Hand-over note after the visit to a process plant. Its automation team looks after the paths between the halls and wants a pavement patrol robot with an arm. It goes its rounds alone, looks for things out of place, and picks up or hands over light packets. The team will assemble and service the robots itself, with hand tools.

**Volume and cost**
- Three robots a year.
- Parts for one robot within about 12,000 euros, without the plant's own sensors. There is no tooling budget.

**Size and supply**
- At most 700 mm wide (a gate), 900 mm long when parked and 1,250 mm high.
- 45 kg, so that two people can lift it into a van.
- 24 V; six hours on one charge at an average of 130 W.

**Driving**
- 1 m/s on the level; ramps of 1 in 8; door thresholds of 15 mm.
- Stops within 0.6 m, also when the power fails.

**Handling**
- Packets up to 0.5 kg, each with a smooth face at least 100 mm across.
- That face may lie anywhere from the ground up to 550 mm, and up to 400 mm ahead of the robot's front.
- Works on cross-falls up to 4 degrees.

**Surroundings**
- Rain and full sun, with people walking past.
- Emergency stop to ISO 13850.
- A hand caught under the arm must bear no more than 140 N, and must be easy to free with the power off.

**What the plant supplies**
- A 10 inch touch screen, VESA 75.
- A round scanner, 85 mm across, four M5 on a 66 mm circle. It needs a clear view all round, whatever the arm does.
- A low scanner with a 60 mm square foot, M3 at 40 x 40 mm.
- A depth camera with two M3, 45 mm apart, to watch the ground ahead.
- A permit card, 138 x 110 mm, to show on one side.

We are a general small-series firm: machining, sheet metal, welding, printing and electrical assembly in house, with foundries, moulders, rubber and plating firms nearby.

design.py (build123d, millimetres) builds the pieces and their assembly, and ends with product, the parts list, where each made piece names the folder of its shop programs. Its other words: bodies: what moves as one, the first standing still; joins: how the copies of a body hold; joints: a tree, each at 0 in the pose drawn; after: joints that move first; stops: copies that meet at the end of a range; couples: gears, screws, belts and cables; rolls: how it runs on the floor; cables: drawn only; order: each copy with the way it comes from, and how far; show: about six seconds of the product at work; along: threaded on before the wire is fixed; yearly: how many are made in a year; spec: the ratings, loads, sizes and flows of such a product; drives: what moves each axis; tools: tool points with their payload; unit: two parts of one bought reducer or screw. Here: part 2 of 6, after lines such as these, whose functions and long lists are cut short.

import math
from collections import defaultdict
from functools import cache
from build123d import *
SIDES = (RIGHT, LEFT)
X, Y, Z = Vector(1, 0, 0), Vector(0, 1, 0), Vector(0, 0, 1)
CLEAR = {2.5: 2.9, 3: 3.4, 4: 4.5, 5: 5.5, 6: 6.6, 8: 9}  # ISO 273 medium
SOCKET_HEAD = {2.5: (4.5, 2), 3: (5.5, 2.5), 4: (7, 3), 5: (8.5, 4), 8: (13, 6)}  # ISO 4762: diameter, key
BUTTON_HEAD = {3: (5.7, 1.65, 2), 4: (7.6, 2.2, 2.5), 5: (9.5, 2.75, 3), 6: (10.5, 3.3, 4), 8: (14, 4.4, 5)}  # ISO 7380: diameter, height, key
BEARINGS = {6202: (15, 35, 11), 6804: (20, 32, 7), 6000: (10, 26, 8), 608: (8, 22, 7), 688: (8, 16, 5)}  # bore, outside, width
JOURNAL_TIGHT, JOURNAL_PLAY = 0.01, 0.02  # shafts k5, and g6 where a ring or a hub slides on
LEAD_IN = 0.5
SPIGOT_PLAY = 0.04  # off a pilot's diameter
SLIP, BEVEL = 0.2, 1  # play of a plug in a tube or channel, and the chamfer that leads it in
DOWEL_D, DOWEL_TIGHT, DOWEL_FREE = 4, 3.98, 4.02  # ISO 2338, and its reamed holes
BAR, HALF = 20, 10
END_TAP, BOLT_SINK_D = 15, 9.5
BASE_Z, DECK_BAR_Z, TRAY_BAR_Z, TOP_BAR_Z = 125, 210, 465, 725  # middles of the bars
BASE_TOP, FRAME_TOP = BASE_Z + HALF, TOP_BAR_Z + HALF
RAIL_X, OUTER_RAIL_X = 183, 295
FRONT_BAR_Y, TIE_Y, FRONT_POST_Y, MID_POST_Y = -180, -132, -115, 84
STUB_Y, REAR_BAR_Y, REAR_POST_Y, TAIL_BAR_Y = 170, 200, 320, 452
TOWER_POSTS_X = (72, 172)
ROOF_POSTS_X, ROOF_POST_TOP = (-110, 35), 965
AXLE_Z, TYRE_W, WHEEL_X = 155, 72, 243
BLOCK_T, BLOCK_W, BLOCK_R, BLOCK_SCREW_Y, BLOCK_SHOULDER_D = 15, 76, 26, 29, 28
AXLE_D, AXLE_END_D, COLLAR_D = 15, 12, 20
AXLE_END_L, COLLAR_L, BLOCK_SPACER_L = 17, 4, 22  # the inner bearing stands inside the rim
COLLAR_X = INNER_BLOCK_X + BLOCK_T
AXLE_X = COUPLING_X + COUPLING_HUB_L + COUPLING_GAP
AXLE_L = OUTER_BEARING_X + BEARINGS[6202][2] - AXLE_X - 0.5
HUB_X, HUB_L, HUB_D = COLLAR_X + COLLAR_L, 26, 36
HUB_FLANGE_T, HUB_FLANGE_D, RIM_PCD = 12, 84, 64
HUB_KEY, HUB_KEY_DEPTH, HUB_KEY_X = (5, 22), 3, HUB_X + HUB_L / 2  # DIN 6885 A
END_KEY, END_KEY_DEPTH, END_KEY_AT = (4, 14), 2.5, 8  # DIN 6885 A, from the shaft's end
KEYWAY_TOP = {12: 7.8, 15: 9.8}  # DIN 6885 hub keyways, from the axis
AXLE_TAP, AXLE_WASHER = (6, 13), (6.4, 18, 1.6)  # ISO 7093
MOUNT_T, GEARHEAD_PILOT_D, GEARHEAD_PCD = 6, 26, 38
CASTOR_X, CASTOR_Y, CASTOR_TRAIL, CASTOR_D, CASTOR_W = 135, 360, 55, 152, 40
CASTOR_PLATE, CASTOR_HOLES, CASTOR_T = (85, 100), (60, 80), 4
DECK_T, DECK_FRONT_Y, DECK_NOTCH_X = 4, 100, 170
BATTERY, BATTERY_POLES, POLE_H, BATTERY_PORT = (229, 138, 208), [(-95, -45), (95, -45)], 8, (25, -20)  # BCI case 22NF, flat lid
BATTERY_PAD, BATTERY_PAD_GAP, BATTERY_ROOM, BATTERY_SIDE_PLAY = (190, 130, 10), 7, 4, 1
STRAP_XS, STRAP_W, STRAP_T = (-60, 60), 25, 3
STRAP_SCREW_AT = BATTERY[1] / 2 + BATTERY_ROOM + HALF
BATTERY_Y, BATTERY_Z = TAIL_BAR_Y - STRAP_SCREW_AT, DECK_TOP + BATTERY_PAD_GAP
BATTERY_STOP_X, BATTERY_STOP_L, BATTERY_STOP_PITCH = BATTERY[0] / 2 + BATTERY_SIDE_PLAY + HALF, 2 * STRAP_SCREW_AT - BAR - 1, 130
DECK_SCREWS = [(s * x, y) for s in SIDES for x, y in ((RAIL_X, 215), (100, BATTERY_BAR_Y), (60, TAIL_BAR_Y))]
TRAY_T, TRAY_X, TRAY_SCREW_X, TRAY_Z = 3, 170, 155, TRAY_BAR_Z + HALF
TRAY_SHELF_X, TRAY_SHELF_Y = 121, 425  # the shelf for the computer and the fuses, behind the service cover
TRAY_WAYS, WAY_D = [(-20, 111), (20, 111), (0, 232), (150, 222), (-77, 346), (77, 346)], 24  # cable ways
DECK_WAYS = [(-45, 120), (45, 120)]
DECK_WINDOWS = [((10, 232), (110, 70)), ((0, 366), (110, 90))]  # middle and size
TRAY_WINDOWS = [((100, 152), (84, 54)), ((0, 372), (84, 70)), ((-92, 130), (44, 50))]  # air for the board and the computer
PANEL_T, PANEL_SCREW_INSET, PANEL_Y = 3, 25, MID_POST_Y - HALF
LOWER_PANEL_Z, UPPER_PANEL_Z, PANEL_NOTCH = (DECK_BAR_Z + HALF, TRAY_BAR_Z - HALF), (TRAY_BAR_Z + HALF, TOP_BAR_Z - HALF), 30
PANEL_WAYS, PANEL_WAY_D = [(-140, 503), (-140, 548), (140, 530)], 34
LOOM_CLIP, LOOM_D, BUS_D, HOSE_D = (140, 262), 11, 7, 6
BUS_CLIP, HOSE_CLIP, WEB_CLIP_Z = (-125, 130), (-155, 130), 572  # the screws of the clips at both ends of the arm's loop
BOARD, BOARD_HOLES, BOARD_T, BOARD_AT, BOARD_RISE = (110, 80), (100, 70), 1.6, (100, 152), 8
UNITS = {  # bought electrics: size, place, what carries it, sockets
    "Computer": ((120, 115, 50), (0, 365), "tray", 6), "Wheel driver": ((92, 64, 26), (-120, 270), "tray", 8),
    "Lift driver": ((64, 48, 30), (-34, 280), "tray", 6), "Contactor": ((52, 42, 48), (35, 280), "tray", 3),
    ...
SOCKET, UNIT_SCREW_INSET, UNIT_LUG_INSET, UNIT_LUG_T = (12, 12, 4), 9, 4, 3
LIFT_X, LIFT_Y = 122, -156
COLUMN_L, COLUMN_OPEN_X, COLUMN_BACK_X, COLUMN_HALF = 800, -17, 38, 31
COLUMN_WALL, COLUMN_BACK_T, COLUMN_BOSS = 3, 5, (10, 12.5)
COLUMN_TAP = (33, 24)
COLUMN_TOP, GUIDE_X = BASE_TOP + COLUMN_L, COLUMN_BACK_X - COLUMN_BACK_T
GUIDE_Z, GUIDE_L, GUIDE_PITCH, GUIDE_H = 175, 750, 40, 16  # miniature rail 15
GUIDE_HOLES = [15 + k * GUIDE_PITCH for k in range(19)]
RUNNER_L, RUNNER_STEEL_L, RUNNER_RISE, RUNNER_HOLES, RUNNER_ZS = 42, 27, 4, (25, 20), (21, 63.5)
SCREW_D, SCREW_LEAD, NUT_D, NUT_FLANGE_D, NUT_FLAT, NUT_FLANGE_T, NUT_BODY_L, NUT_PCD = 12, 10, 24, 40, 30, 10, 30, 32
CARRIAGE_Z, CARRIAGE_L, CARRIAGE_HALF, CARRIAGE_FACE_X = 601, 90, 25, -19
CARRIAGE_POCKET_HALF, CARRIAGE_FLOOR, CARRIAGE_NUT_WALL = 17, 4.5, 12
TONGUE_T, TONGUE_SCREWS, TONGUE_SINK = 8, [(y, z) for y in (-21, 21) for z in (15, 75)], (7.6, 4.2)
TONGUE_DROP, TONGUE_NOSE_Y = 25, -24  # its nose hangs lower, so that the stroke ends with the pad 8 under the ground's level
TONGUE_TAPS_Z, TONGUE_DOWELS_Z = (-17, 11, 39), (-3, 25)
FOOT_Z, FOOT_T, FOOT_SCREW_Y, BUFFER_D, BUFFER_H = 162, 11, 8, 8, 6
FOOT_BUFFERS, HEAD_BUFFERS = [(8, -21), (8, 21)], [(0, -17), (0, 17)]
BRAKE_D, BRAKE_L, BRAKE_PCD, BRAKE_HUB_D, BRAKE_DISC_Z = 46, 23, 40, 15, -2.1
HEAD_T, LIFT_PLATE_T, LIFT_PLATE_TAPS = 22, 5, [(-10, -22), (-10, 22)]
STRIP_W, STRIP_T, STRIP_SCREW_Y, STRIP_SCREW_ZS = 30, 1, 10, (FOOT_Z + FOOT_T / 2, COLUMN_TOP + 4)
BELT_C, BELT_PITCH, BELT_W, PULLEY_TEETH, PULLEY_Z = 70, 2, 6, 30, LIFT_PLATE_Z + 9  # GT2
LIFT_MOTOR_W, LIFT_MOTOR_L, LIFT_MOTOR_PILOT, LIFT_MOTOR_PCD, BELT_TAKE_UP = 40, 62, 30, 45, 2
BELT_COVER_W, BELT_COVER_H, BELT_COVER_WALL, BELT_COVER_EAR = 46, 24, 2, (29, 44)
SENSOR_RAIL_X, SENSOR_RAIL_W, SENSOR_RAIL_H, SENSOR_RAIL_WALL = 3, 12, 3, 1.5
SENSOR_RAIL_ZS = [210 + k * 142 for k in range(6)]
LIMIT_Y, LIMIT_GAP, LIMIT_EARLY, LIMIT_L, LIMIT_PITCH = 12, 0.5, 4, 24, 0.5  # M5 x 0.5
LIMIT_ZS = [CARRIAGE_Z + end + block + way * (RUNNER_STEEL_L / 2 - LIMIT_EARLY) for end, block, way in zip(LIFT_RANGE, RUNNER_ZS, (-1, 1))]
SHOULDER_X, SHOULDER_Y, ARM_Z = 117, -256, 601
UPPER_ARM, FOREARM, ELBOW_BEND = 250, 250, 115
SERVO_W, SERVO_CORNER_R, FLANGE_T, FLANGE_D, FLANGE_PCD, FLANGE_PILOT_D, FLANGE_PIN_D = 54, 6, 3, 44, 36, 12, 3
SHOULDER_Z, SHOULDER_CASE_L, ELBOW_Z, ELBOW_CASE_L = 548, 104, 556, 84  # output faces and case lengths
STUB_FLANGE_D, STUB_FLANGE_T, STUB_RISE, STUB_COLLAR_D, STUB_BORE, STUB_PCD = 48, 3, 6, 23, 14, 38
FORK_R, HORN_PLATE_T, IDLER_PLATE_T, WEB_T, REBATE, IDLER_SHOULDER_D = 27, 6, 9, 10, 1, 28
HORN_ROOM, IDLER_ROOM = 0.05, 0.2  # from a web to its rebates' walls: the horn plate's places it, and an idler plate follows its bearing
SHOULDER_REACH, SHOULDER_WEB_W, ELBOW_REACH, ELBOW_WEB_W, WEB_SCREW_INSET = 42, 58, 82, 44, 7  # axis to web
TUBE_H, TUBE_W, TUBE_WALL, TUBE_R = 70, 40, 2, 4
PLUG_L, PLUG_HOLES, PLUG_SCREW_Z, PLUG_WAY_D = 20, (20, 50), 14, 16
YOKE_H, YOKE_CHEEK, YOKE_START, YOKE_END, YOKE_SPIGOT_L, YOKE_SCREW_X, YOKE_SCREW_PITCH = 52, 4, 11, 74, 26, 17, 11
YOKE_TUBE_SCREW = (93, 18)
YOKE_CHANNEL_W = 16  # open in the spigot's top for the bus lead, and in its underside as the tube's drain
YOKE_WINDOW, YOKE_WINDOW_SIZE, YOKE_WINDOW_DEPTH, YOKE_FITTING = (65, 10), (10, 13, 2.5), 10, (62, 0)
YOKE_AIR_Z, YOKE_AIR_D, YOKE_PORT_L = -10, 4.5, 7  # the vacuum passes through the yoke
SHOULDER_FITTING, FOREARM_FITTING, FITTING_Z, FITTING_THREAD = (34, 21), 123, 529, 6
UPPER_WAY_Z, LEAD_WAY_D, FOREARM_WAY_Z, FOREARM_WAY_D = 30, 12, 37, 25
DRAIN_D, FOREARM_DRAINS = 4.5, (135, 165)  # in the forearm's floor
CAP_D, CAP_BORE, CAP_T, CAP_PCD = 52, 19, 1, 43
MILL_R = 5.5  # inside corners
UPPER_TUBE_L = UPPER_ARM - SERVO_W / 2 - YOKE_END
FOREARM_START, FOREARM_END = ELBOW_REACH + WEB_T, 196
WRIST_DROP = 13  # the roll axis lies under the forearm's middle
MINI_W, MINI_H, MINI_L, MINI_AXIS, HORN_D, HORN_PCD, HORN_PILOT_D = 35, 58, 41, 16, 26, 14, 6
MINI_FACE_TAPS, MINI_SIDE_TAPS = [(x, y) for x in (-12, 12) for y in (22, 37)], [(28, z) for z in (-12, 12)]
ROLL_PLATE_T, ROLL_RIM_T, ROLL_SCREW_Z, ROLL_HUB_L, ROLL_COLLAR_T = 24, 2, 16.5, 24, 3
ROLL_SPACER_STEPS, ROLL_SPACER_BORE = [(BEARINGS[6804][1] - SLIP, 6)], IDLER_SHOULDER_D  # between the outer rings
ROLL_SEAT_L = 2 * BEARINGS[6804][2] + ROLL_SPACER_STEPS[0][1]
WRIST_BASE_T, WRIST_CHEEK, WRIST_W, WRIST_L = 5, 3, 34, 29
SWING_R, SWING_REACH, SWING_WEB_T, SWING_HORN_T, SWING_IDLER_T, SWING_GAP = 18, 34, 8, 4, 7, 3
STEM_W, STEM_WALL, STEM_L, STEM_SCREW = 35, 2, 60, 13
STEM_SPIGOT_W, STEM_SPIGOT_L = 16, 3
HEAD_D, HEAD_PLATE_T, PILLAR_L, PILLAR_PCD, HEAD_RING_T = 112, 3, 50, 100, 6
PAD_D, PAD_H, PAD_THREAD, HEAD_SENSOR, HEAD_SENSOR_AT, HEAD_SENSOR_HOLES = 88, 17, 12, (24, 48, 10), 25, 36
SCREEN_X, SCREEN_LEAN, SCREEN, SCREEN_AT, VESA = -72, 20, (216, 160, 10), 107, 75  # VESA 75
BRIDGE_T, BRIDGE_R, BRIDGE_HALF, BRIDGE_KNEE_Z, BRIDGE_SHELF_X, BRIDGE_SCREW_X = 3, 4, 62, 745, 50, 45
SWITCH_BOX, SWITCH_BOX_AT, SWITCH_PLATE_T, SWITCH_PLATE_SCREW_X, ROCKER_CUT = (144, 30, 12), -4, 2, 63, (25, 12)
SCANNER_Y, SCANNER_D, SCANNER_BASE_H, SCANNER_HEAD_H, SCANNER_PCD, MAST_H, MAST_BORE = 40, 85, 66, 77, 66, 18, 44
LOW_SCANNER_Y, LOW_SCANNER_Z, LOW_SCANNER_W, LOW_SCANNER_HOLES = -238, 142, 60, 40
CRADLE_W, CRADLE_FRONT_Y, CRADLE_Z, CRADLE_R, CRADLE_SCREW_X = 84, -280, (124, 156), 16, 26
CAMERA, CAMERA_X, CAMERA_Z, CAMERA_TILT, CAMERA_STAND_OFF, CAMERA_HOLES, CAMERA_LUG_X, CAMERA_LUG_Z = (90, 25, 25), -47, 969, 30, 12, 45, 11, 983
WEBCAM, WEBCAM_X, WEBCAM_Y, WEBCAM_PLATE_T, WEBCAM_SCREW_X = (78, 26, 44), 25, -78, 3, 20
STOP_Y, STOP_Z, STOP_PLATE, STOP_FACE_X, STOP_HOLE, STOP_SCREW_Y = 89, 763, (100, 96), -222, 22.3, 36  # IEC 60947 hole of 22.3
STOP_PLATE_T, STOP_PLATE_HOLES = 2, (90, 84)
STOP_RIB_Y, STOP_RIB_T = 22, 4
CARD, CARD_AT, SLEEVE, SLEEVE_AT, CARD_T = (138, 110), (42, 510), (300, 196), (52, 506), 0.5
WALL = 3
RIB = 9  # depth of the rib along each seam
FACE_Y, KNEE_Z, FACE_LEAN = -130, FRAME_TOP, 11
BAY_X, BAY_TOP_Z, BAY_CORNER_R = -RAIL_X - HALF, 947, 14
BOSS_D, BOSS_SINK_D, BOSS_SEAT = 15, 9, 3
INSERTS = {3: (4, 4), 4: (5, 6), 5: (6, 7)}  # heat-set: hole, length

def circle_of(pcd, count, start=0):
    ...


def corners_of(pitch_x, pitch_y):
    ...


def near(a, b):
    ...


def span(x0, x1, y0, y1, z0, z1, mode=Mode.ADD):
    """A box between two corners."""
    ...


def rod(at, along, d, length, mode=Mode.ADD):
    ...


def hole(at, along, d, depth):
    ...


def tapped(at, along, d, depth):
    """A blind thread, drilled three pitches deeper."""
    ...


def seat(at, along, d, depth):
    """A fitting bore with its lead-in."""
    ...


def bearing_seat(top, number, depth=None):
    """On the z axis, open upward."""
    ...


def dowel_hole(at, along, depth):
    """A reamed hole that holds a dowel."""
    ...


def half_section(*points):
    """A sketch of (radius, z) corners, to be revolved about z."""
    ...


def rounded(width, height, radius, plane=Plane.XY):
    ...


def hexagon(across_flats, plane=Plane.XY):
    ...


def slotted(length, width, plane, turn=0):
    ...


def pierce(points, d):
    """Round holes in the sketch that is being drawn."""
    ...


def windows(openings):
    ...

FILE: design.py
def unit_screws(name):
    """A bought unit's two screws, from its middle: from below on the deck, from above through its lugs on the tray."""
    (width, depth, _), _, on, sockets = UNITS[name]
    inset = UNIT_SCREW_INSET if on == "deck" else UNIT_LUG_INSET
    return [(s * (width / 2 - inset), s * (depth / 2 - inset) if sockets < 4 else 0) for s in SIDES]


def unit_holes(carrier):
    return [(at[0] + x, at[1] + y) for name, (_, at, on, _) in UNITS.items() if on == carrier for x, y in unit_screws(name)]


CASTOR_BOLTS = [(s * CASTOR_X + x, CASTOR_Y + y) for s in SIDES for x, y in corners_of(*CASTOR_HOLES)]
STRAP_BOLTS = [(x, BATTERY_Y + s * STRAP_SCREW_AT) for x in STRAP_XS for s in SIDES]
BATTERY_STOP_SCREWS = [(x, BATTERY_Y + y) for x, y in corners_of(2 * BATTERY_STOP_X, BATTERY_STOP_PITCH)]
TRAY_SCREWS = [(s * TRAY_SCREW_X, y) for y in (MID_POST_Y, REAR_POST_Y) for s in SIDES]
BOARD_SCREWS = [(BOARD_AT[0] + x, BOARD_AT[1] + y) for x, y in corners_of(*BOARD_HOLES)]


def make_battery_deck():
    half = [(DECK_NOTCH_X, DECK_FRONT_Y), (DECK_NOTCH_X, STUB_Y + BAR), (RAIL_X + HALF, STUB_Y + BAR), (RAIL_X + HALF, TAIL_BAR_Y + HALF)]
    with BuildPart() as deck:
        with BuildSketch() as plan:
            Polygon(*half, *[(-x, y) for x, y in reversed(half)], align=None)
            fillet(plan.vertices(), 4)
            pierce(DECK_SCREWS + BATTERY_STOP_SCREWS, CLEAR[5])
            pierce(CASTOR_BOLTS, CLEAR[8])
            pierce(unit_holes("deck"), CLEAR[4])
            pierce(DECK_WAYS, WAY_D)
            windows(DECK_WINDOWS)
        extrude(amount=DECK_T)
    return deck.part


def make_electronics_tray():
    with BuildPart() as tray:
        with BuildSketch() as plan:
            half = [(TRAY_X, MID_POST_Y - HALF), (TRAY_X, REAR_POST_Y + HALF), (TRAY_SHELF_X, REAR_POST_Y + HALF), (TRAY_SHELF_X, TRAY_SHELF_Y)]
            Polygon(*half, *[(-x, y) for x, y in reversed(half)], align=None)
            fillet(plan.vertices(), 4)
            pierce(TRAY_SCREWS, CLEAR[5])
            pierce(unit_holes("tray"), 3)
            pierce([BUS_CLIP, HOSE_CLIP], CLEAR[4])
            pierce(BOARD_SCREWS, CLEAR[3])
            pierce(TRAY_WAYS, WAY_D)
            windows(TRAY_WINDOWS)
        extrude(amount=TRAY_T)
    return tray.part


def panel_screws(heights):
    return [(s * RAIL_X, z) for s in SIDES for z in (heights[0] + PANEL_SCREW_INSET, heights[1] - PANEL_SCREW_INSET - PANEL_NOTCH)]


def make_lower_bay_panel():
    with BuildPart() as panel:
        with BuildSketch():
            with Locations((0, sum(LOWER_PANEL_Z) / 2)):
                RectangleRounded(2 * RAIL_X + BAR, LOWER_PANEL_Z[1] - LOWER_PANEL_Z[0], 2)
            pierce(panel_screws(LOWER_PANEL_Z) + [(LOOM_CLIP[0] + LOOM_D, LOOM_CLIP[1])], CLEAR[4])
        extrude(amount=PANEL_T)
    return panel.part


def make_upper_bay_panel():
    low, high = UPPER_PANEL_Z
    half = [(RAIL_X + HALF, low), (RAIL_X + HALF, high - PANEL_NOTCH), (RAIL_X - HALF - 2, high - PANEL_NOTCH), (RAIL_X - HALF - 2, high)]
    with BuildPart() as panel:
        with BuildSketch() as plan:
            Polygon(*half, *[(-x, y) for x, y in reversed(half)], align=None)
            fillet(plan.vertices(), 2)
            pierce(panel_screws(UPPER_PANEL_Z), CLEAR[4])
            pierce(PANEL_WAYS, PANEL_WAY_D)
        extrude(amount=PANEL_T)
    return panel.part


def bent_strip(line, thickness, radius):
    """Section of a bent sheet: its middle runs through the corners of line, with that inside radius."""
    with BuildSketch() as section:
        with BuildLine():
            FilletPolyline(*line, radius=radius + thickness / 2)
        trace(line_width=thickness)
    return section.sketch


STRAP_RISE = BATTERY_PAD_GAP + BATTERY[2] - BAR  # its feet stand on the bars before and behind the pack
STRAP_LINE = [(s * x, z) for s in SIDES for x, z in [(STRAP_SCREW_AT + HALF, STRAP_T / 2), (BATTERY[1] / 2 + STRAP_T, STRAP_T / 2), (BATTERY[1] / 2 + STRAP_T, STRAP_RISE + STRAP_T / 2)][::-s]]


def make_battery_strap():
    with BuildPart() as strap:
        extrude(Plane.XZ * bent_strip(STRAP_LINE, STRAP_T, STRAP_T), amount=STRAP_W / 2, both=True, dir=Y)
        for side in SIDES:
            hole((side * STRAP_SCREW_AT, 0, 0), Z, CLEAR[4], STRAP_T)
    return strap.part


def make_battery_pad():  # closed-cell EPDM sponge; it lifts the pack over the castors' bolts, against its straps
    with BuildPart() as pad:
        with BuildSketch():
            RectangleRounded(*BATTERY_PAD[:2], 6)
            windows([((0, 0), DECK_WINDOWS[1][1])])
        extrude(amount=BATTERY_PAD[2])
    return pad.part


def make_power_board():
    with BuildPart() as board:
        with BuildSketch():
            Rectangle(*BOARD)
            pierce(corners_of(*BOARD_HOLES), 3.2)
        extrude(amount=BOARD_T)
    return board.part


# ======================================================================== wheel drive; z runs outward along the axle

@cache
def block_outline():
    """A round head on the axle, and a foot that lies against the rail."""
    with BuildSketch() as outline:
        Circle(BLOCK_R)
        with Locations((0, BASE_Z - AXLE_Z)):
            RectangleRounded(BLOCK_W, BAR, 4)
        with BuildLine():
            left, low = -BLOCK_W / 2, BASE_Z - AXLE_Z
            Polyline((left, low), (-left, low), (-left, low + HALF), (BLOCK_R, 0), (-BLOCK_R, 0), (left, low + HALF), close=True)
        make_face()
        fillet([v for v in outline.vertices() if near(abs(v.X), BLOCK_R) or near(v.Y, low + HALF)], 12)
    return outline.sketch


BLOCK_SCREWS = [(s * BLOCK_SCREW_Y, BASE_Z - AXLE_Z) for s in SIDES]


def make_bearing_block():
    with BuildPart() as block:
        extrude(block_outline(), amount=BLOCK_T)
        hole((0, 0, 0), Z, BLOCK_SHOULDER_D, BLOCK_T)
        bearing_seat(BLOCK_T, 6202)
        for at in BLOCK_SCREWS:
            hole(at, Z, 5, BLOCK_T)
    return block.part


def make_block_spacer():
    with BuildPart() as spacer:
        span(-BLOCK_W / 2, BLOCK_W / 2, -HALF, HALF, 0, BLOCK_SPACER_L)
        for x, _ in BLOCK_SCREWS:
            hole((x, 0), Z, CLEAR[5], BLOCK_SPACER_L)
    return spacer.part


def make_motor_mount():
    with BuildPart() as mount:
        extrude(block_outline(), amount=MOUNT_T)
        seat((0, 0, MOUNT_T), -Z, GEARHEAD_PILOT_D, MOUNT_T)
        for at in circle_of(GEARHEAD_PCD, 4, 45):
            hole(at, Z, CLEAR[4], MOUNT_T)
        for at in BLOCK_SCREWS:
            hole(at, Z, CLEAR[5], MOUNT_T)
    return mount.part


AXLE_STEPS = [(AXLE_END_D - SPIGOT_PLAY, AXLE_END_L), (AXLE_D + JOURNAL_TIGHT, COLLAR_X - AXLE_X), (COLLAR_D, HUB_X - AXLE_X), (AXLE_D - JOURNAL_PLAY, AXLE_L)]  # diameter, up to z
AXLE_KEYWAYS = [(END_KEY, END_KEY_AT, AXLE_END_D / 2 - END_KEY_DEPTH), (HUB_KEY, HUB_KEY_X - AXLE_X, AXLE_D / 2 - HUB_KEY_DEPTH)]  # key, middle, floor


def stepped(steps, bore=0):
    """Corners of a stepped round piece from (diameter, up to z), with a lead-in at both ends."""
    (first, _), (last, length) = steps[0], steps[-1]
    points, z = [(bore / 2, 0), (first / 2 - LEAD_IN, 0)], LEAD_IN
    for d, to in steps:
        points += [(d / 2, z), (d / 2, min(to, length - LEAD_IN))]
        z = to
    return points + [(last / 2 - LEAD_IN, length), (bore / 2, length)]


def make_axle():
    with BuildPart() as axle:
        revolve(half_section(*stepped(AXLE_STEPS)), Axis.Z)
        for (width, length), middle, floor in AXLE_KEYWAYS:
            extrude(slotted(length, width, Plane((floor, 0, middle), Z, X)), amount=width, mode=Mode.SUBTRACT)
        tapped((0, 0, AXLE_L), -Z, *AXLE_TAP)
    return axle.part


HUB_STEPS = [(HUB_FLANGE_D, HUB_FLANGE_T), (HUB_D - 0.1, HUB_L)]


def make_wheel_hub():
    with BuildPart() as hub:
        revolve(half_section(*stepped(HUB_STEPS, AXLE_D)), Axis.Z)
        span(0, KEYWAY_TOP[AXLE_D], -HUB_KEY[0] / 2, HUB_KEY[0] / 2, 0, HUB_L, Mode.SUBTRACT)
        for x, y in circle_of(RIM_PCD, 4, 45):
            hole((x, y), Z, 8, HUB_FLANGE_T)
    return hub.part


# ======================================================================== lift; the origin lies on the ball screw's axis

@cache
def column_section():
    boss_x, boss_y, wall_y = COLUMN_BACK_X - COLUMN_BOSS[0], COLUMN_HALF - COLUMN_BOSS[1], COLUMN_HALF - COLUMN_WALL
    half = [(COLUMN_BACK_X, COLUMN_HALF), (COLUMN_OPEN_X, COLUMN_HALF), (COLUMN_OPEN_X, wall_y), (boss_x, wall_y), (boss_x, boss_y), (GUIDE_X, boss_y)]
    with BuildSketch() as section:
        Polygon(*half, *[(x, -y) for x, y in reversed(half)], align=None)
    return section.sketch


def make_lift_column():
    """A channel milled from flat bar; its floor is the guide rail's seat."""
    with BuildPart() as column:
        extrude(column_section(), amount=COLUMN_L, dir=Z)
        for z in GUIDE_HOLES:
            hole((GUIDE_X, 0, GUIDE_Z + z - BASE_TOP), X, 3, COLUMN_BACK_T)
        for side in SIDES:
            tapped((COLUMN_TAP[0], side * COLUMN_TAP[1], COLUMN_L), -Z, 5, END_TAP)
            hole((GUIDE_X, side * FOOT_SCREW_Y, FOOT_Z + FOOT_T / 2 - BASE_TOP), X, CLEAR[4], COLUMN_BACK_T)
        tapped((COLUMN_TAP[0], -COLUMN_TAP[1], 0), Z, 5, END_TAP)
        for z in (DECK_BAR_Z, TOP_BAR_Z):
            tapped((COLUMN_TAP[0], COLUMN_HALF, z - BASE_TOP), -Y, 5, 8)
        for z in SENSOR_RAIL_ZS:
            hole((SENSOR_RAIL_X, -COLUMN_HALF, z - BASE_TOP), Y, 3, COLUMN_WALL)
        for z in LIMIT_ZS:
            hole((GUIDE_X, LIMIT_Y, z - BASE_TOP), X, 5, COLUMN_BACK_T)
    return column.part


SENSOR_RAIL_L = COLUMN_L - 4


@cache
def sensor_rail_section():
    """A channel with its back at y = 0."""
    with BuildSketch() as section:
        Rectangle(SENSOR_RAIL_W, SENSOR_RAIL_H, align=(Align.CENTER, Align.MIN))
        with Locations((0, SENSOR_RAIL_WALL)):
            Rectangle(SENSOR_RAIL_W - 2 * SENSOR_RAIL_WALL, SENSOR_RAIL_H, align=(Align.CENTER, Align.MIN), mode=Mode.SUBTRACT)
    return section.sketch


def make_sensor_rail():
    """The channel down the column's front; it stands empty."""
    with BuildPart() as rail:
        extrude(sensor_rail_section(), amount=SENSOR_RAIL_L, dir=Z)
        for z in SENSOR_RAIL_ZS:
            hole((0, 0, z - BASE_TOP - 2), Y, CLEAR[3], SENSOR_RAIL_WALL)
    return rail.part


def make_foot_block():
    _, outside, width = BEARINGS[608]
    wide, narrow, step = COLUMN_HALF - COLUMN_WALL - 0.5, COLUMN_HALF - COLUMN_BOSS[1] - 5, COLUMN_BACK_X - COLUMN_BOSS[0] - 12
    half = [(GUIDE_X, narrow), (step, wide), (COLUMN_OPEN_X, wide)]
    with BuildPart() as block:
        with BuildSketch() as plan:
            Polygon(*half, *[(x, -y) for x, y in reversed(half)], align=None)
            fillet(plan.vertices(), 2)
        extrude(amount=FOOT_T, dir=Z)
        hole((0, 0, 0), Z, outside - 4, FOOT_T)
        bearing_seat(FOOT_T, 608, width + 1)  # 1 deeper than the bearing, which floats: the pair at the head locates the screw
        for at in circle_of(BRAKE_PCD, 3) + FOOT_BUFFERS:
            hole(at, Z, 3, FOOT_T)
        for side in SIDES:
            tapped((GUIDE_X, side * FOOT_SCREW_Y, FOOT_T / 2), -X, 4, 9)
            tapped((COLUMN_OPEN_X, side * STRIP_SCREW_Y, FOOT_T / 2), X, 3, 6)
    return block.part


def make_head_block():
    _, outside, width = BEARINGS[6000]
    with BuildPart() as block:
        extrude(rounded(COLUMN_BACK_X - COLUMN_OPEN_X, 2 * COLUMN_HALF, 2, Plane(((COLUMN_BACK_X + COLUMN_OPEN_X) / 2, 0, 0))), amount=HEAD_T)
        hole((0, 0, 0), Z, outside - 6, HEAD_T)
        bearing_seat(HEAD_T, 6000, 2 * width)
        for side in SIDES:
            hole((COLUMN_TAP[0], side * COLUMN_TAP[1]), Z, CLEAR[5], HEAD_T)
            tapped((COLUMN_OPEN_X, side * STRIP_SCREW_Y, STRIP_SCREW_ZS[1] - COLUMN_TOP), X, 3, 6)
        for x, y in LIFT_PLATE_TAPS:
            tapped((x, y, HEAD_T), -Z, 4, 9)
        for at in HEAD_BUFFERS:
            tapped(at, Z, 3, 7)
    return block.part


LIFT_PLATE_POSTS = [(x - LIFT_X, FRONT_BAR_Y - LIFT_Y) for x in TOWER_POSTS_X]
BELT_COVER_SCREWS = [(s * BELT_COVER_EAR[0], BELT_COVER_EAR[1]) for s in SIDES]


def make_lift_plate():
    """Holds the bearings down, carries the motor, and ties the column to the tower's posts."""
    (left, _), (right, _) = LIFT_PLATE_POSTS
    front, neck, rear, half = FRONT_BAR_Y - LIFT_Y - HALF + 1, -12, BELT_C + 28, COLUMN_BACK_X + 2
    with BuildPart() as plate:
        with BuildSketch() as plan:
            Polygon((left - HALF, front), (right + HALF, front), (right + HALF, neck), (half, 20), (half, rear), (-half, rear), (-half, 20), (left - HALF, neck), align=None)
            fillet(plan.vertices(), 4)
            pierce([(0, 0)], BEARINGS[6000][1] - 4)
            pierce(LIFT_PLATE_POSTS + [(COLUMN_TAP[0], s * COLUMN_TAP[1]) for s in SIDES], CLEAR[5])
            pierce(LIFT_PLATE_TAPS, CLEAR[4])
            pierce(BELT_COVER_SCREWS, 3)
            with Locations((0, BELT_C)):  # the motor slides to tighten the belt
                SlotOverall(LIFT_MOTOR_PILOT + 0.4 + BELT_TAKE_UP, LIFT_MOTOR_PILOT + 0.4, rotation=90, mode=Mode.SUBTRACT)
                with Locations(*circle_of(LIFT_MOTOR_PCD, 4, 45)):
                    SlotOverall(3.6 + BELT_TAKE_UP, 3.6, rotation=90, mode=Mode.SUBTRACT)
        extrude(amount=LIFT_PLATE_T)
    return plate.part


def make_belt_cover():
    length, middle = COLUMN_HALF + BELT_C + 24, Plane((0, (BELT_C + 24 - COLUMN_HALF) / 2, 0))
    with BuildPart() as cover:
        extrude(rounded(BELT_COVER_W, length, 5, middle), amount=BELT_COVER_H)
        extrude(rounded(2 * BELT_COVER_EAR[0] + 10, 12, 4, Plane((0, BELT_COVER_EAR[1], 0))), amount=3)
        extrude(rounded(BELT_COVER_W - 2 * BELT_COVER_WALL, length - 2 * BELT_COVER_WALL, 3, middle), amount=BELT_COVER_H - BELT_COVER_WALL, mode=Mode.SUBTRACT)
        for at in BELT_COVER_SCREWS:
            hole(at, Z, CLEAR[3], 3)
    return cover.part


STRIP_SCREWS = [(s * STRIP_SCREW_Y, z) for z in STRIP_SCREW_ZS for s in SIDES]


def make_cover_strip():
    with BuildPart() as strip:
        with BuildSketch():
            with Locations((0, sum(STRIP_SCREW_ZS) / 2)):
                RectangleRounded(STRIP_W, STRIP_SCREW_ZS[1] - STRIP_SCREW_ZS[0] + FOOT_T, 2)
            pierce(STRIP_SCREWS, CLEAR[3])
        extrude(amount=STRIP_T)
    return strip.part


RUNNER_X = GUIDE_X - GUIDE_H
RUNNER_SCREWS = [(y, z + dz) for z in RUNNER_ZS for y, dz in corners_of(*RUNNER_HOLES)]


def make_carriage():
    nut_wall = CARRIAGE_L - CARRIAGE_NUT_WALL
    with BuildPart() as carriage:
        span(CARRIAGE_FACE_X, RUNNER_X, -CARRIAGE_HALF, CARRIAGE_HALF, 0, CARRIAGE_L)
        span(CARRIAGE_FACE_X, COLUMN_OPEN_X + 1, -CARRIAGE_POCKET_HALF, CARRIAGE_POCKET_HALF, 0, CARRIAGE_L, Mode.SUBTRACT)  # the cover strip passes here
        extrude(rounded(2 * CARRIAGE_POCKET_HALF, 2 * nut_wall, MILL_R, Plane.YZ.offset(CARRIAGE_FACE_X)), amount=RUNNER_X - CARRIAGE_FLOOR - CARRIAGE_FACE_X, mode=Mode.SUBTRACT)
        seat((0, 0, CARRIAGE_L), -Z, NUT_D, CARRIAGE_NUT_WALL + MILL_R)
        for x, y in circle_of(NUT_PCD, 4, 45):
            tapped((x, y, CARRIAGE_L), -Z, 4, 7.5)
        for y, z in RUNNER_SCREWS:
            hole((RUNNER_X, y, z), -X, CLEAR[3], CARRIAGE_FLOOR)
        for y, z in TONGUE_SCREWS:
            tapped((CARRIAGE_FACE_X, y, z), X, 4, 10)
    return carriage.part


TONGUE_FRONT = SHOULDER_Y + SHOULDER_REACH + WEB_T - LIFT_Y
TONGUE_X = CARRIAGE_FACE_X - TONGUE_T


def make_tongue():
    """Reaches from the carriage out through the slot; x is the robot's y. Its face along the leads' lane, z = 0, is bevelled and has the screws' heads sunk in it."""
    rear = CARRIAGE_HALF + 2
    with BuildPart() as tongue:
        with BuildSketch() as plan:
            Polygon((TONGUE_FRONT, -TONGUE_DROP), (TONGUE_NOSE_Y, -TONGUE_DROP), (TONGUE_NOSE_Y, 0), (rear, 0), (rear, CARRIAGE_L), (TONGUE_FRONT, CARRIAGE_L), align=None)
            fillet([v for v in plan.vertices() if not (near(v.X, TONGUE_NOSE_Y) and near(v.Y, 0))], 3)
            fillet([v for v in plan.vertices() if near(v.X, TONGUE_NOSE_Y) and near(v.Y, 0)], MILL_R)
        extrude(amount=TONGUE_T, dir=Z)
        chamfer(tongue.edges().group_by(Axis.Z)[0], BEVEL)
        extrude(rounded(26, 56, 8, Plane((0, CARRIAGE_L / 2, 0))), amount=TONGUE_T, mode=Mode.SUBTRACT)
        for at in TONGUE_SCREWS:
            hole(at, Z, CLEAR[4], TONGUE_T)
            hole(at, Z, *TONGUE_SINK)
        for z in TONGUE_TAPS_Z:
            tapped((TONGUE_FRONT, z, TONGUE_T / 2), X, 4, 12)
        for z in TONGUE_DOWELS_Z:
            dowel_hole((TONGUE_FRONT, z, TONGUE_T / 2), X, 8)
    return tongue.part


# ======================================================================== arm; a fork's origin lies on its axis, x toward its web

def web_screws(width):
    return [s * (width / 2 - WEB_SCREW_INSET) for s in SIDES]


def fork_plate(radius, reach, web_t, width, thickness, screw, room):
    """The blank of a fork's plate, rebated on its inner (upper) face for the web."""
    end = reach + web_t
    with BuildPart() as plate:
        with BuildSketch() as plan:
            Circle(radius)
            Polygon((0, -radius), (reach - 6, -width / 2), (end, -width / 2), (end, width / 2), (reach - 6, width / 2), (0, radius), align=None)
            fillet(plan.vertices().group_by(Axis.X)[-1], 1.5)
            pierce([(reach + web_t / 2, y) for y in web_screws(width)], CLEAR[screw])
        extrude(amount=thickness)
        span(reach - room, end, -width, width, thickness - REBATE, thickness, Mode.SUBTRACT)
    return plate.part


def horn_plate(reach, width):
    with BuildPart() as plate:
        add(fork_plate(FORK_R, reach, WEB_T, width, HORN_PLATE_T, 4, HORN_ROOM))
        seat((0, 0, HORN_PLATE_T), -Z, FLANGE_PILOT_D, HORN_PLATE_T)
        hole((FLANGE_PCD / 2, 0), Z, FLANGE_PIN_D, HORN_PLATE_T)
        for at in circle_of(FLANGE_PCD, 6, 30):
            hole(at, Z, CLEAR[3], HORN_PLATE_T)
    return plate.part


CAP_SCREWS = circle_of(CAP_PCD, 6, 30)


def idler_plate(reach, width):
    with BuildPart() as plate:
        add(fork_plate(FORK_R, reach, WEB_T, width, IDLER_PLATE_T, 4, IDLER_ROOM))
        hole((0, 0, 0), Z, IDLER_SHOULDER_D, IDLER_PLATE_T)
        bearing_seat(IDLER_PLATE_T, 6804)
        for at in CAP_SCREWS:
            hole(at, Z, 3, IDLER_PLATE_T)
    return plate.part


def web(width, gap, thickness, screw):
    """The blank of a fork's web, which lies along y between plates that stand gap apart."""
    height = gap + 2 * REBATE
    with BuildPart() as block:
        span(-width / 2, width / 2, -height / 2, height / 2, 0, thickness)
        for end in SIDES:
            for x in web_screws(width):
                tapped((x, end * height / 2, thickness / 2), -end * Y, screw, 3 * screw + 0.5)
    return block.part


SHOULDER_GAP, ELBOW_GAP = (FLANGE_T + case + STUB_RISE for case in (SHOULDER_CASE_L, ELBOW_CASE_L))
SWING_SPAN = FLANGE_T + MINI_L + SWING_GAP
SHOULDER_WEB_SCREWS, SHOULDER_WEB_DOWELS = ([(LIFT_X + TONGUE_X + TONGUE_T / 2 - SHOULDER_X, CARRIAGE_Z + z - SHOULDER_Z - SHOULDER_GAP / 2) for z in heights]
                                            for heights in (TONGUE_TAPS_Z, TONGUE_DOWELS_Z))
ELBOW_WEB_TAPS = [(x, y + ARM_Z - ELBOW_Z - ELBOW_GAP / 2) for x, y in corners_of(*PLUG_HOLES)]


def make_shoulder_horn_plate():
    with BuildPart() as plate:
        add(horn_plate(SHOULDER_REACH, SHOULDER_WEB_W))
        hole(SHOULDER_FITTING, Z, FITTING_THREAD, HORN_PLATE_T)
    return plate.part


def make_shoulder_idler_plate():
    return idler_plate(SHOULDER_REACH, SHOULDER_WEB_W)


def make_shoulder_web():
    with BuildPart() as block:
        add(web(SHOULDER_WEB_W, SHOULDER_GAP, WEB_T, 4))
        for at in SHOULDER_WEB_SCREWS:
            hole(at, Z, CLEAR[4], WEB_T)
        for at in SHOULDER_WEB_DOWELS:
            seat(at, Z, DOWEL_FREE, WEB_T)
        tapped((-SHOULDER_WEB_W / 2, WEB_CLIP_Z - SHOULDER_Z - SHOULDER_GAP / 2, WEB_T / 2), X, 4, 8)
    return block.part


def make_elbow_horn_plate():
    return horn_plate(ELBOW_REACH, ELBOW_WEB_W)


def make_elbow_idler_plate():
    return idler_plate(ELBOW_REACH, ELBOW_WEB_W)

def make_elbow_web():
    with BuildPart() as block:
        add(web(ELBOW_WEB_W, ELBOW_GAP, WEB_T, 4))
        for at in ELBOW_WEB_TAPS:
            hole(at, Z, 4, WEB_T)
    return block.part


STUB_STEPS = [(STUB_FLANGE_D, STUB_FLANGE_T), (STUB_COLLAR_D, STUB_RISE), (BEARINGS[6804][0] + JOURNAL_TIGHT, STUB_RISE + BEARINGS[6804][2] + 1)]


def make_idler_stub():  # hollow for the servo's leads
    with BuildPart() as stub:
        revolve(half_section(*stepped(STUB_STEPS, STUB_BORE)), Axis.Z)
        for at in circle_of(STUB_PCD, 4, 45):
            hole(at, Z, CLEAR[3], STUB_FLANGE_T)
    return stub.part


def make_idler_cap():
    """Covers the idler bearing; the cable bush's brim reaches over its bore."""
    with BuildPart() as cap:
        with BuildSketch():
            Circle(CAP_D / 2)
            pierce([(0, 0)], CAP_BORE)
            pierce(CAP_SCREWS, CLEAR[3])
        extrude(amount=CAP_T)
    return cap.part


PLUG_W, PLUG_H = TUBE_W - 2 * TUBE_WALL - SLIP, TUBE_H - 2 * TUBE_WALL - SLIP


def make_tube_plug():
    with BuildPart() as plug:
        with BuildSketch():
            RectangleRounded(PLUG_W, PLUG_H, TUBE_R - 1)
            pierce(corners_of(*PLUG_HOLES), CLEAR[4])
            pierce([(0, 0)], PLUG_WAY_D)
        extrude(amount=PLUG_L)
        chamfer(plug.faces().sort_by(Axis.Z)[-1].outer_wire().edges(), BEVEL)
        for side in SIDES:
            for y in (-PLUG_SCREW_Z, PLUG_SCREW_Z):
                tapped((side * PLUG_W / 2, y, PLUG_L / 2), -side * X, 4, 8)
    return plug.part


def arm_tube(length):
    with BuildPart() as tube:
        with BuildSketch():
            RectangleRounded(TUBE_W, TUBE_H, TUBE_R)
            RectangleRounded(TUBE_W - 2 * TUBE_WALL, TUBE_H - 2 * TUBE_WALL, TUBE_R - TUBE_WALL, mode=Mode.SUBTRACT)
        extrude(amount=length)
        for y in (-PLUG_SCREW_Z, PLUG_SCREW_Z):
            hole((-TUBE_W / 2, y, PLUG_L / 2), X, CLEAR[4], TUBE_W)
    return tube.part


def make_upper_arm_tube():
    with BuildPart() as tube:
        add(arm_tube(UPPER_TUBE_L))
        for side in SIDES:
            hole((-TUBE_W / 2, side * YOKE_TUBE_SCREW[1], UPPER_TUBE_L + YOKE_END - YOKE_TUBE_SCREW[0]), X, CLEAR[4], TUBE_W)
        hole((0, TUBE_H / 2, UPPER_WAY_Z), -Y, LEAD_WAY_D, TUBE_WALL)  # the hose enters here
    return tube.part


FOREARM_L, ROLL_SCREW_AT = FOREARM_END - ROLL_RIM_T - FOREARM_START, FOREARM_END - ROLL_PLATE_T / 2


def make_forearm_tube():
    with BuildPart() as tube:
        add(arm_tube(FOREARM_L))
        hole((-TUBE_W / 2, ROLL_SCREW_Z, ROLL_SCREW_AT - FOREARM_START), X, CLEAR[3], TUBE_W)
        hole((0, TUBE_H / 2, ROLL_SCREW_AT - FOREARM_START), -Y, CLEAR[3], TUBE_WALL)
        hole((0, TUBE_H / 2, FOREARM_WAY_Z), -Y, FOREARM_WAY_D, TUBE_WALL)  # the wrist's leads and hose pass here
        hole((0, -TUBE_H / 2, FOREARM_FITTING - FOREARM_START), Y, CLEAR[FITTING_THREAD], TUBE_WALL)
        for along in FOREARM_DRAINS:
            hole((0, -TUBE_H / 2, along - FOREARM_START), Y, DRAIN_D, TUBE_WALL)
    return tube.part


YOKE_SCREWS_Z = [k * YOKE_SCREW_PITCH for k in range(-2, 3)]
YOKE_TIP = YOKE_END + YOKE_SPIGOT_L
YOKE_PORTS = [(Vector(YOKE_TIP, 0, YOKE_AIR_Z), -X, YOKE_TIP - YOKE_FITTING[0] + 3), (Vector(*YOKE_FITTING, -YOKE_H / 2), Z, YOKE_H / 2 + YOKE_AIR_Z + 3)]  # mouth, way in, depth of the passage


def yoke_blank(corner_r=0):
    """The yoke without its holes; corner_r rounds and bevels the spigot."""
    outer, inner = SERVO_W / 2 + YOKE_CHEEK, SERVO_W / 2 + 0.05
    half = [(YOKE_END, outer), (YOKE_START, outer), (YOKE_START, inner), (SERVO_W / 2, inner)]
    with BuildPart() as yoke:
        with BuildSketch(Plane.XY.offset(-YOKE_H / 2)) as plan:
            Polygon(*half, *[(x, -y) for x, y in reversed(half)], align=None)
            fillet([v for v in plan.vertices() if near(v.X, SERVO_W / 2)], MILL_R)
            fillet(plan.vertices().group_by(Axis.X)[-1], 2)
            with Locations(*[((SERVO_W / 2 + YOKE_END) / 2, side * 16) for side in SIDES]):  # pockets beside a middle rib
                RectangleRounded(YOKE_END - SERVO_W / 2 - 10, 20, MILL_R, mode=Mode.SUBTRACT)
        extrude(amount=YOKE_H, dir=Z)
        span(YOKE_END, YOKE_TIP, -PLUG_W / 2, PLUG_W / 2, -PLUG_H / 2, PLUG_H / 2)
        if corner_r:
            fillet([e for e in yoke.edges().filter_by(Axis.X) if e.center().X > YOKE_END], corner_r)
            chamfer(yoke.edges().group_by(Axis.X)[-1], BEVEL)
        for end in SIDES:
            span(YOKE_END, YOKE_TIP, -YOKE_CHANNEL_W / 2, YOKE_CHANNEL_W / 2, end * YOKE_H / 2, end * TUBE_H, Mode.SUBTRACT)
    return yoke.part


def make_elbow_yoke():
    """Grips the elbow servo from both sides. Its spigot bears on all four walls of the upper arm, and its shoulder on the tube's end; x runs toward the shoulder."""
    outer = SERVO_W / 2 + YOKE_CHEEK
    with BuildPart() as yoke:
        add(yoke_blank(TUBE_R - 1))
        for side in SIDES:
            for z in YOKE_SCREWS_Z:
                hole((YOKE_SCREW_X, side * outer, z), -side * Y, CLEAR[3], YOKE_CHEEK)
            for end in SIDES:
                extrude(rounded(*YOKE_WINDOW_SIZE, Plane((YOKE_WINDOW[0], side * outer, end * YOKE_WINDOW[1]), X, side * Y)), amount=-YOKE_WINDOW_DEPTH, mode=Mode.SUBTRACT)
                tapped((YOKE_TUBE_SCREW[0], side * PLUG_W / 2, end * YOKE_TUBE_SCREW[1]), -side * Y, 4, 8)
        for mouth, way, depth in YOKE_PORTS:
            tapped(mouth, way, FITTING_THREAD, YOKE_PORT_L)
            hole(mouth, way, YOKE_AIR_D, depth)
    return yoke.part


def make_roll_plate():
    """Closes the forearm, and carries the roll servo and its pair of bearings; the origin lies on the roll axis."""
    with BuildPart() as plate:
        extrude(rounded(PLUG_W, PLUG_H, TUBE_R - 1, Plane((0, WRIST_DROP, 0))), amount=ROLL_PLATE_T)
        chamfer(plate.edges().group_by(Axis.Z)[0], BEVEL)
        extrude(rounded(TUBE_W, TUBE_H, TUBE_R, Plane((0, WRIST_DROP, ROLL_PLATE_T))), amount=-ROLL_RIM_T)  # stops on the tube's end
        hole((0, 0, 0), Z, IDLER_SHOULDER_D, ROLL_PLATE_T)
        bearing_seat(ROLL_PLATE_T, 6804, ROLL_SEAT_L)
        for at in MINI_FACE_TAPS:
            hole(at, Z, CLEAR[3], ROLL_PLATE_T)
        for side in SIDES:
            tapped((side * PLUG_W / 2, WRIST_DROP + ROLL_SCREW_Z, ROLL_PLATE_T / 2), -side * X, 3, 7.5)
        tapped((0, WRIST_DROP + PLUG_H / 2, ROLL_PLATE_T / 2), -Y, 3, 7.5)
    return plate.part


def make_roll_spacer():
    with BuildPart() as spacer:
        revolve(half_section(*stepped(ROLL_SPACER_STEPS, ROLL_SPACER_BORE)), Axis.Z)
    return spacer.part


ROLL_HUB_STEPS = [(BEARINGS[6804][0] + JOURNAL_TIGHT, ROLL_HUB_L - ROLL_COLLAR_T), (STUB_COLLAR_D, ROLL_HUB_L)]


def make_roll_hub():
    with BuildPart() as hub:
        revolve(half_section(*stepped(ROLL_HUB_STEPS, HORN_PILOT_D)), Axis.Z)
        for at in circle_of(HORN_PCD, 4, 45):
            hole(at, Z, CLEAR[2.5], ROLL_HUB_L)
    return hub.part


WRIST_START = FOREARM_END + ROLL_COLLAR_T


def make_wrist_bracket():
    """A U on the roll hub that grips the swing servo; z runs along the forearm."""
    outer, length = MINI_W / 2 + WRIST_CHEEK, WRIST_BASE_T + WRIST_L
    with BuildPart() as bracket:
        span(-WRIST_W / 2, WRIST_W / 2, -outer, outer, 0, length)
        extrude(rounded(MINI_W + 0.1, 2 * length, MILL_R, Plane.YZ.shift_origin((0, 0, WRIST_BASE_T + length))), amount=WRIST_W, both=True, mode=Mode.SUBTRACT)
        for at in circle_of(HORN_PCD, 4, 45):
            hole(at, Z, CLEAR[2.5], WRIST_BASE_T)
        for back, x in MINI_SIDE_TAPS:
            hole((x, -outer, FOREARM - back - WRIST_START), Y, CLEAR[3], 2 * outer)
    return bracket.part


def make_swing_horn_plate():
    with BuildPart() as plate:
        add(fork_plate(SWING_R, SWING_REACH, SWING_WEB_T, STEM_W, SWING_HORN_T, 3, HORN_ROOM))
        seat((0, 0, SWING_HORN_T), -Z, HORN_PILOT_D, SWING_HORN_T)
        for at in circle_of(HORN_PCD, 4, 45):
            hole(at, Z, CLEAR[2.5], SWING_HORN_T)
    return plate.part


def make_swing_idler_plate():
    with BuildPart() as plate:
        add(fork_plate(SWING_R, SWING_REACH, SWING_WEB_T, STEM_W, SWING_IDLER_T, 3, IDLER_ROOM))
        hole((0, 0, 0), Z, BEARINGS[688][1] - 3, SWING_IDLER_T)
        bearing_seat(SWING_IDLER_T, 688)
    return plate.part


STEM_SCREWS = [(s * STEM_SCREW, 0) for s in SIDES]


def make_swing_web():
    with BuildPart() as block:
        add(web(STEM_W, SWING_SPAN, SWING_WEB_T, 3))
        extrude(rounded(STEM_SPIGOT_W, STEM_W - 2 * STEM_WALL - SLIP, 3), amount=-STEM_SPIGOT_L)  # centres the stem
        chamfer(block.edges().group_by(Axis.Z)[0], BEVEL)
        for at in STEM_SCREWS:
            hole(at, Z, 4, SWING_WEB_T)
    return block.part


def make_stem():
    with BuildPart() as stem:
        with BuildSketch():
            RectangleRounded(STEM_W, STEM_W, TUBE_R)
            RectangleRounded(STEM_W - 2 * STEM_WALL, STEM_W - 2 * STEM_WALL, TUBE_R - STEM_WALL, mode=Mode.SUBTRACT)
        extrude(amount=STEM_L)
    return stem.part


PILLARS = circle_of(PILLAR_PCD, 4)
HEAD_SENSOR_SCREWS = [(-HEAD_SENSOR_AT, s * HEAD_SENSOR_HOLES / 2) for s in SIDES]


def make_head_plate():
    with BuildPart() as plate:
        with BuildSketch():
            Circle(HEAD_D / 2)
            pierce(PILLARS, CLEAR[3])
            pierce(STEM_SCREWS, CLEAR[4])
        extrude(amount=HEAD_PLATE_T)
    return plate.part


def make_head_ring():
    with BuildPart() as ring:
        with BuildSketch():
            Circle(HEAD_D / 2)
            pierce(PILLARS + HEAD_SENSOR_SCREWS, CLEAR[3])
            pierce([(0, 0)], PAD_THREAD + 0.4)
        extrude(amount=HEAD_RING_T)
    return ring.part


# ======================================================================== carriers of the screen and the sensors

LEAN = math.radians(SCREEN_LEAN)
BRIDGE_Y = FRONT_POST_Y + HALF
SCREEN_PLANE = Plane(origin=(SCREEN_X, BRIDGE_Y, BRIDGE_KNEE_Z), x_dir=X, z_dir=(-Y).rotate(Axis.X, -SCREEN_LEAN))  # the bridge's sloping face
BRIDGE_MID_Y, BRIDGE_MID_Z = BRIDGE_Y + BRIDGE_T / 2, BRIDGE_KNEE_Z - BRIDGE_T / 2 * math.tan(LEAN / 2)
BRIDGE_SHELF_Z = ROOF_POST_TOP + BRIDGE_T / 2
BRIDGE_LINE = [(BRIDGE_MID_Y, TOP_BAR_Z - HALF), (BRIDGE_MID_Y, BRIDGE_MID_Z), (BRIDGE_MID_Y + (BRIDGE_SHELF_Z - BRIDGE_MID_Z) * math.tan(LEAN), BRIDGE_SHELF_Z), (MID_POST_Y + HALF, BRIDGE_SHELF_Z)]
BRIDGE_SHELF_Y = SCANNER_Y - SCANNER_D / 2 - 2
SCANNER_SCREWS = [(x, SCANNER_Y + y) for x, y in circle_of(SCANNER_PCD, 4, 45)]
VESA_SCREWS = [(x, SCREEN_AT + y) for x, y in corners_of(VESA, VESA)]


def make_sensor_bridge():
    """One bent sheet: it rises from the crossbar behind the screen, and runs back under the roof scanner."""
    with BuildPart() as bridge:
        extrude(Plane.YZ.offset(SCREEN_X) * bent_strip(BRIDGE_LINE, BRIDGE_T, BRIDGE_R), amount=BRIDGE_HALF, both=True, dir=X)
        span(SCREEN_X, BRIDGE_SHELF_X, BRIDGE_SHELF_Y, MID_POST_Y + HALF, ROOF_POST_TOP, ROOF_POST_TOP + BRIDGE_T)
        for side in SIDES:
            hole((SCREEN_X + side * BRIDGE_SCREW_X, BRIDGE_Y, TOP_BAR_Z), Y, CLEAR[5], BRIDGE_T)
        for at in VESA_SCREWS:
            hole(SCREEN_PLANE.from_local_coords(at), -SCREEN_PLANE.z_dir, CLEAR[4], BRIDGE_T)
        for x, y in SCANNER_SCREWS + [(x, MID_POST_Y) for x in ROOF_POSTS_X]:
            hole((x, y, ROOF_POST_TOP), Z, CLEAR[5], BRIDGE_T)
        hole((0, SCANNER_Y, ROOF_POST_TOP), Z, WAY_D, BRIDGE_T)
    return bridge.part


MAST_STEPS = [(SCANNER_D - 1, MAST_H)]


def make_mast():
    with BuildPart() as mast:
        revolve(half_section(*stepped(MAST_STEPS, MAST_BORE)), Axis.Z)
        for at in circle_of(SCANNER_PCD, 4, 45):
            hole(at, Z, CLEAR[5], MAST_H)
    return mast.part


SWITCH_PLATE_SCREWS = [(s * SWITCH_PLATE_SCREW_X, 0) for s in SIDES]
SWITCH_BOX_SCREWS = [(s * VESA / 2, 3) for s in SIDES]


def make_switch_box():
    width, height, depth = SWITCH_BOX
    with BuildPart() as box:
        extrude(rounded(width, height, 2), amount=depth)
        extrude(rounded(2 * SWITCH_PLATE_SCREW_X - 12, height - 4, 2, Plane.XY.offset(BOSS_SEAT)), amount=depth, mode=Mode.SUBTRACT)
        extrude(rounded(ROCKER_CUT[0] + 10, ROCKER_CUT[1] + 6, 2), amount=depth, mode=Mode.SUBTRACT)
        for at in SWITCH_BOX_SCREWS:
            hole(at, Z, CLEAR[4], BOSS_SEAT)
        for x, y in SWITCH_PLATE_SCREWS:
            hole((x, y, depth), -Z, INSERTS[4][0], 9)
    return box.part


def make_switch_plate():
    with BuildPart() as plate:
        with BuildSketch():
            RectangleRounded(*SWITCH_BOX[:2], 2)
            Rectangle(*ROCKER_CUT, mode=Mode.SUBTRACT)
            pierce(SWITCH_PLATE_SCREWS, CLEAR[4])
        extrude(amount=SWITCH_PLATE_T)
    return plate.part


CAMERA_SEAT = Plane(origin=(0, 0, CAMERA_STAND_OFF), x_dir=X, z_dir=Z.rotate(Axis.X, CAMERA_TILT + FACE_LEAN))  # the camera's back, from the brow
CAMERA_LUG_Y = (CAMERA_LUG_Z - CAMERA_Z) / math.cos(math.radians(FACE_LEAN))


def make_camera_wedge():
    top, bottom = (CAMERA_SEAT.from_local_coords((0, s * 11, 0)) for s in (1, -1))
    with BuildPart() as wedge:
        with BuildSketch(Plane.YZ):
            Polygon((bottom.Y, 0), (CAMERA_LUG_Y + 5, 0), (CAMERA_LUG_Y + 5, BOSS_SEAT), (top.Y + 1, BOSS_SEAT), (top.Y + 1, top.Z), (top.Y, top.Z), (bottom.Y, bottom.Z), align=None)
        extrude(amount=CAMERA_HOLES / 2 + 8, both=True, dir=X)
        for side in SIDES:
            hole((side * CAMERA_LUG_X, CAMERA_LUG_Y), Z, CLEAR[3], BOSS_SEAT)
            start = CAMERA_SEAT.from_local_coords((side * CAMERA_HOLES / 2, 0, 0))
            hole(start, -CAMERA_SEAT.z_dir, CLEAR[3], 5)
            extrude(rounded(7, 60, 1, Plane(start, X, CAMERA_SEAT.z_dir).offset(-5)), amount=-30, mode=Mode.SUBTRACT)  # a channel for the screw's head
    return wedge.part


WEBCAM_SCREWS = [(s * WEBCAM_SCREW_X, 0) for s in SIDES]


def make_webcam_plate():
    reach = FRONT_POST_Y - WEBCAM_Y
    with BuildPart() as plate:
        with BuildSketch():
            with Locations((0, reach / 2)):
                RectangleRounded(2 * WEBCAM_SCREW_X + 16, 18 - reach, 3)
            pierce(WEBCAM_SCREWS + [(x, reach) for x, _ in WEBCAM_SCREWS], CLEAR[4])
        extrude(amount=WEBCAM_PLATE_T)
    return plate.part


def make_scanner_cradle():
    """Guard and seat of the low scanner; the origin lies under the scanner's middle."""
    low, high = (z - LOW_SCANNER_Z for z in CRADLE_Z)
    front, back = CRADLE_FRONT_Y - LOW_SCANNER_Y, FRONT_BAR_Y - HALF - LOW_SCANNER_Y
    with BuildPart() as cradle:
        span(-CRADLE_W / 2, CRADLE_W / 2, front, back, low, high)
        fillet(cradle.edges().filter_by(Axis.Z).group_by(Axis.Y)[0], CRADLE_R)
        fillet([e for e in cradle.edges().group_by(Axis.Z)[-1] if e.center().Y < back - 1], 5)
        chamfer([e for e in cradle.edges().group_by(Axis.Z)[0] if e.center().Y < back - 1], 4)
        span(-CRADLE_SCREW_X - 8, CRADLE_SCREW_X + 8, back, back + BAR, BASE_TOP - LOW_SCANNER_Z, 0)
        extrude(rounded(LOW_SCANNER_W + 2, LOW_SCANNER_W + 2, 4), amount=high, mode=Mode.SUBTRACT)
        for side in SIDES:
            hole((side * CRADLE_SCREW_X, back + HALF, 0), -Z, CLEAR[5], BAR)
        for x, y in corners_of(LOW_SCANNER_HOLES, LOW_SCANNER_HOLES):
            hole((x, y, 0), -Z, CLEAR[3], 5)
            hole((x, y, -5), -Z, 7, BAR)
        hole((0, 8, 0), -Z, 12, BAR)  # the scanner's lead
    return cradle.part


STOP_DEPTH, STOP_SCREWS = BAY_X - STOP_FACE_X, [(s * STOP_SCREW_Y, TOP_BAR_Z - STOP_Z) for s in SIDES]


def make_stop_housing():
    """Carries the stop button, on a foot that reaches the side rails; its face is z = 0."""
    width, height = STOP_PLATE
    with BuildPart() as housing:
        extrude(rounded(width, height, 3), amount=-RIB - 3)
        extrude(rounded(width - 2 * WALL, height - 2 * WALL, 2, Plane.XY.offset(-WALL)), amount=-RIB, mode=Mode.SUBTRACT)
        span(WALL + 1 - width / 2, width / 2 - WALL - 1, 1 - height / 2, FRAME_TOP - STOP_Z, -WALL, -STOP_DEPTH)
        for side in SIDES:  # ribs take a blow on the button
            with BuildSketch(Plane.YZ.offset(side * STOP_RIB_Y)):
                foot, top = FRAME_TOP - STOP_Z, height / 2 - WALL
                Polygon((foot, -WALL), (foot, -STOP_DEPTH), (top, -RIB), (top, -WALL), align=None)
            extrude(amount=STOP_RIB_T / 2, both=True)
        hole((0, 0, 0), -Z, STOP_HOLE, WALL)
        for x, y in STOP_SCREWS:
            hole((x, y, 0), -Z, BOSS_SINK_D, STOP_DEPTH - BOSS_SEAT)
            hole((x, y, 0), -Z, CLEAR[4], STOP_DEPTH)
        for x, y in corners_of(*STOP_PLATE_HOLES):
            rod((x, y, 0), -Z, 8, RIB)
            hole((x, y, 0), -Z, INSERTS[3][0], 6)
    return housing.part


def make_stop_plate():
    with BuildPart() as plate:
        with BuildSketch():
            RectangleRounded(*STOP_PLATE, 3)
            pierce([(0, 0)], STOP_HOLE)
            pierce(corners_of(*STOP_PLATE_HOLES), CLEAR[3])
        extrude(amount=STOP_PLATE_T)
    return plate.part


def make_test_plate():
    with BuildPart() as card:
        extrude(rounded(*CARD, 1), amount=CARD_T)
    return card.part


def make_plate_backing():
    with BuildPart() as sheet:
        extrude(rounded(*SLEEVE, 3), amount=CARD_T)
    return sheet.part


# ======================================================================== bought: standard parts

def headed(d, length, head, key, key_depth):
    """A screw from its head's corners (radius, z), with a hexagon socket."""
    top = head[-1][1]
    with BuildPart() as screw:
        revolve(half_section((0, -length), (0.38 * d, -length), (d / 2, 0.12 * d - length), (d / 2, 0), *head, (0, top)), Axis.Z)
        extrude(hexagon(key, Plane.XY.offset(top)), amount=-key_depth, mode=Mode.SUBTRACT)
    return screw.part


def make_socket_screw(d, length):
    across, key = SOCKET_HEAD[d]
    return headed(d, length, [(across / 2, 0), (across / 2, 0.9 * d), (0.45 * across, d)], key, 0.55 * d)


def make_button_screw(d, length):
    across, high, key = BUTTON_HEAD[d]
    return headed(d, length, [(across / 2, 0), (across / 2, 0.15 * high), (0.45 * across, 0.45 * high), (0.32 * across, high)], key, 0.6 * high)


def make_set_screw():
    return headed(4, 6, [(1.9, 0)], 2, 2)


def make_nut(d, across_flats, high, collar=0):
    with BuildPart() as nut:
        extrude(hexagon(across_flats), amount=high)
        if collar:
            rod((0, 0, high), Z, across_flats - 1, collar)
        hole((0, 0, 0), Z, d, high + collar)
    return nut.part
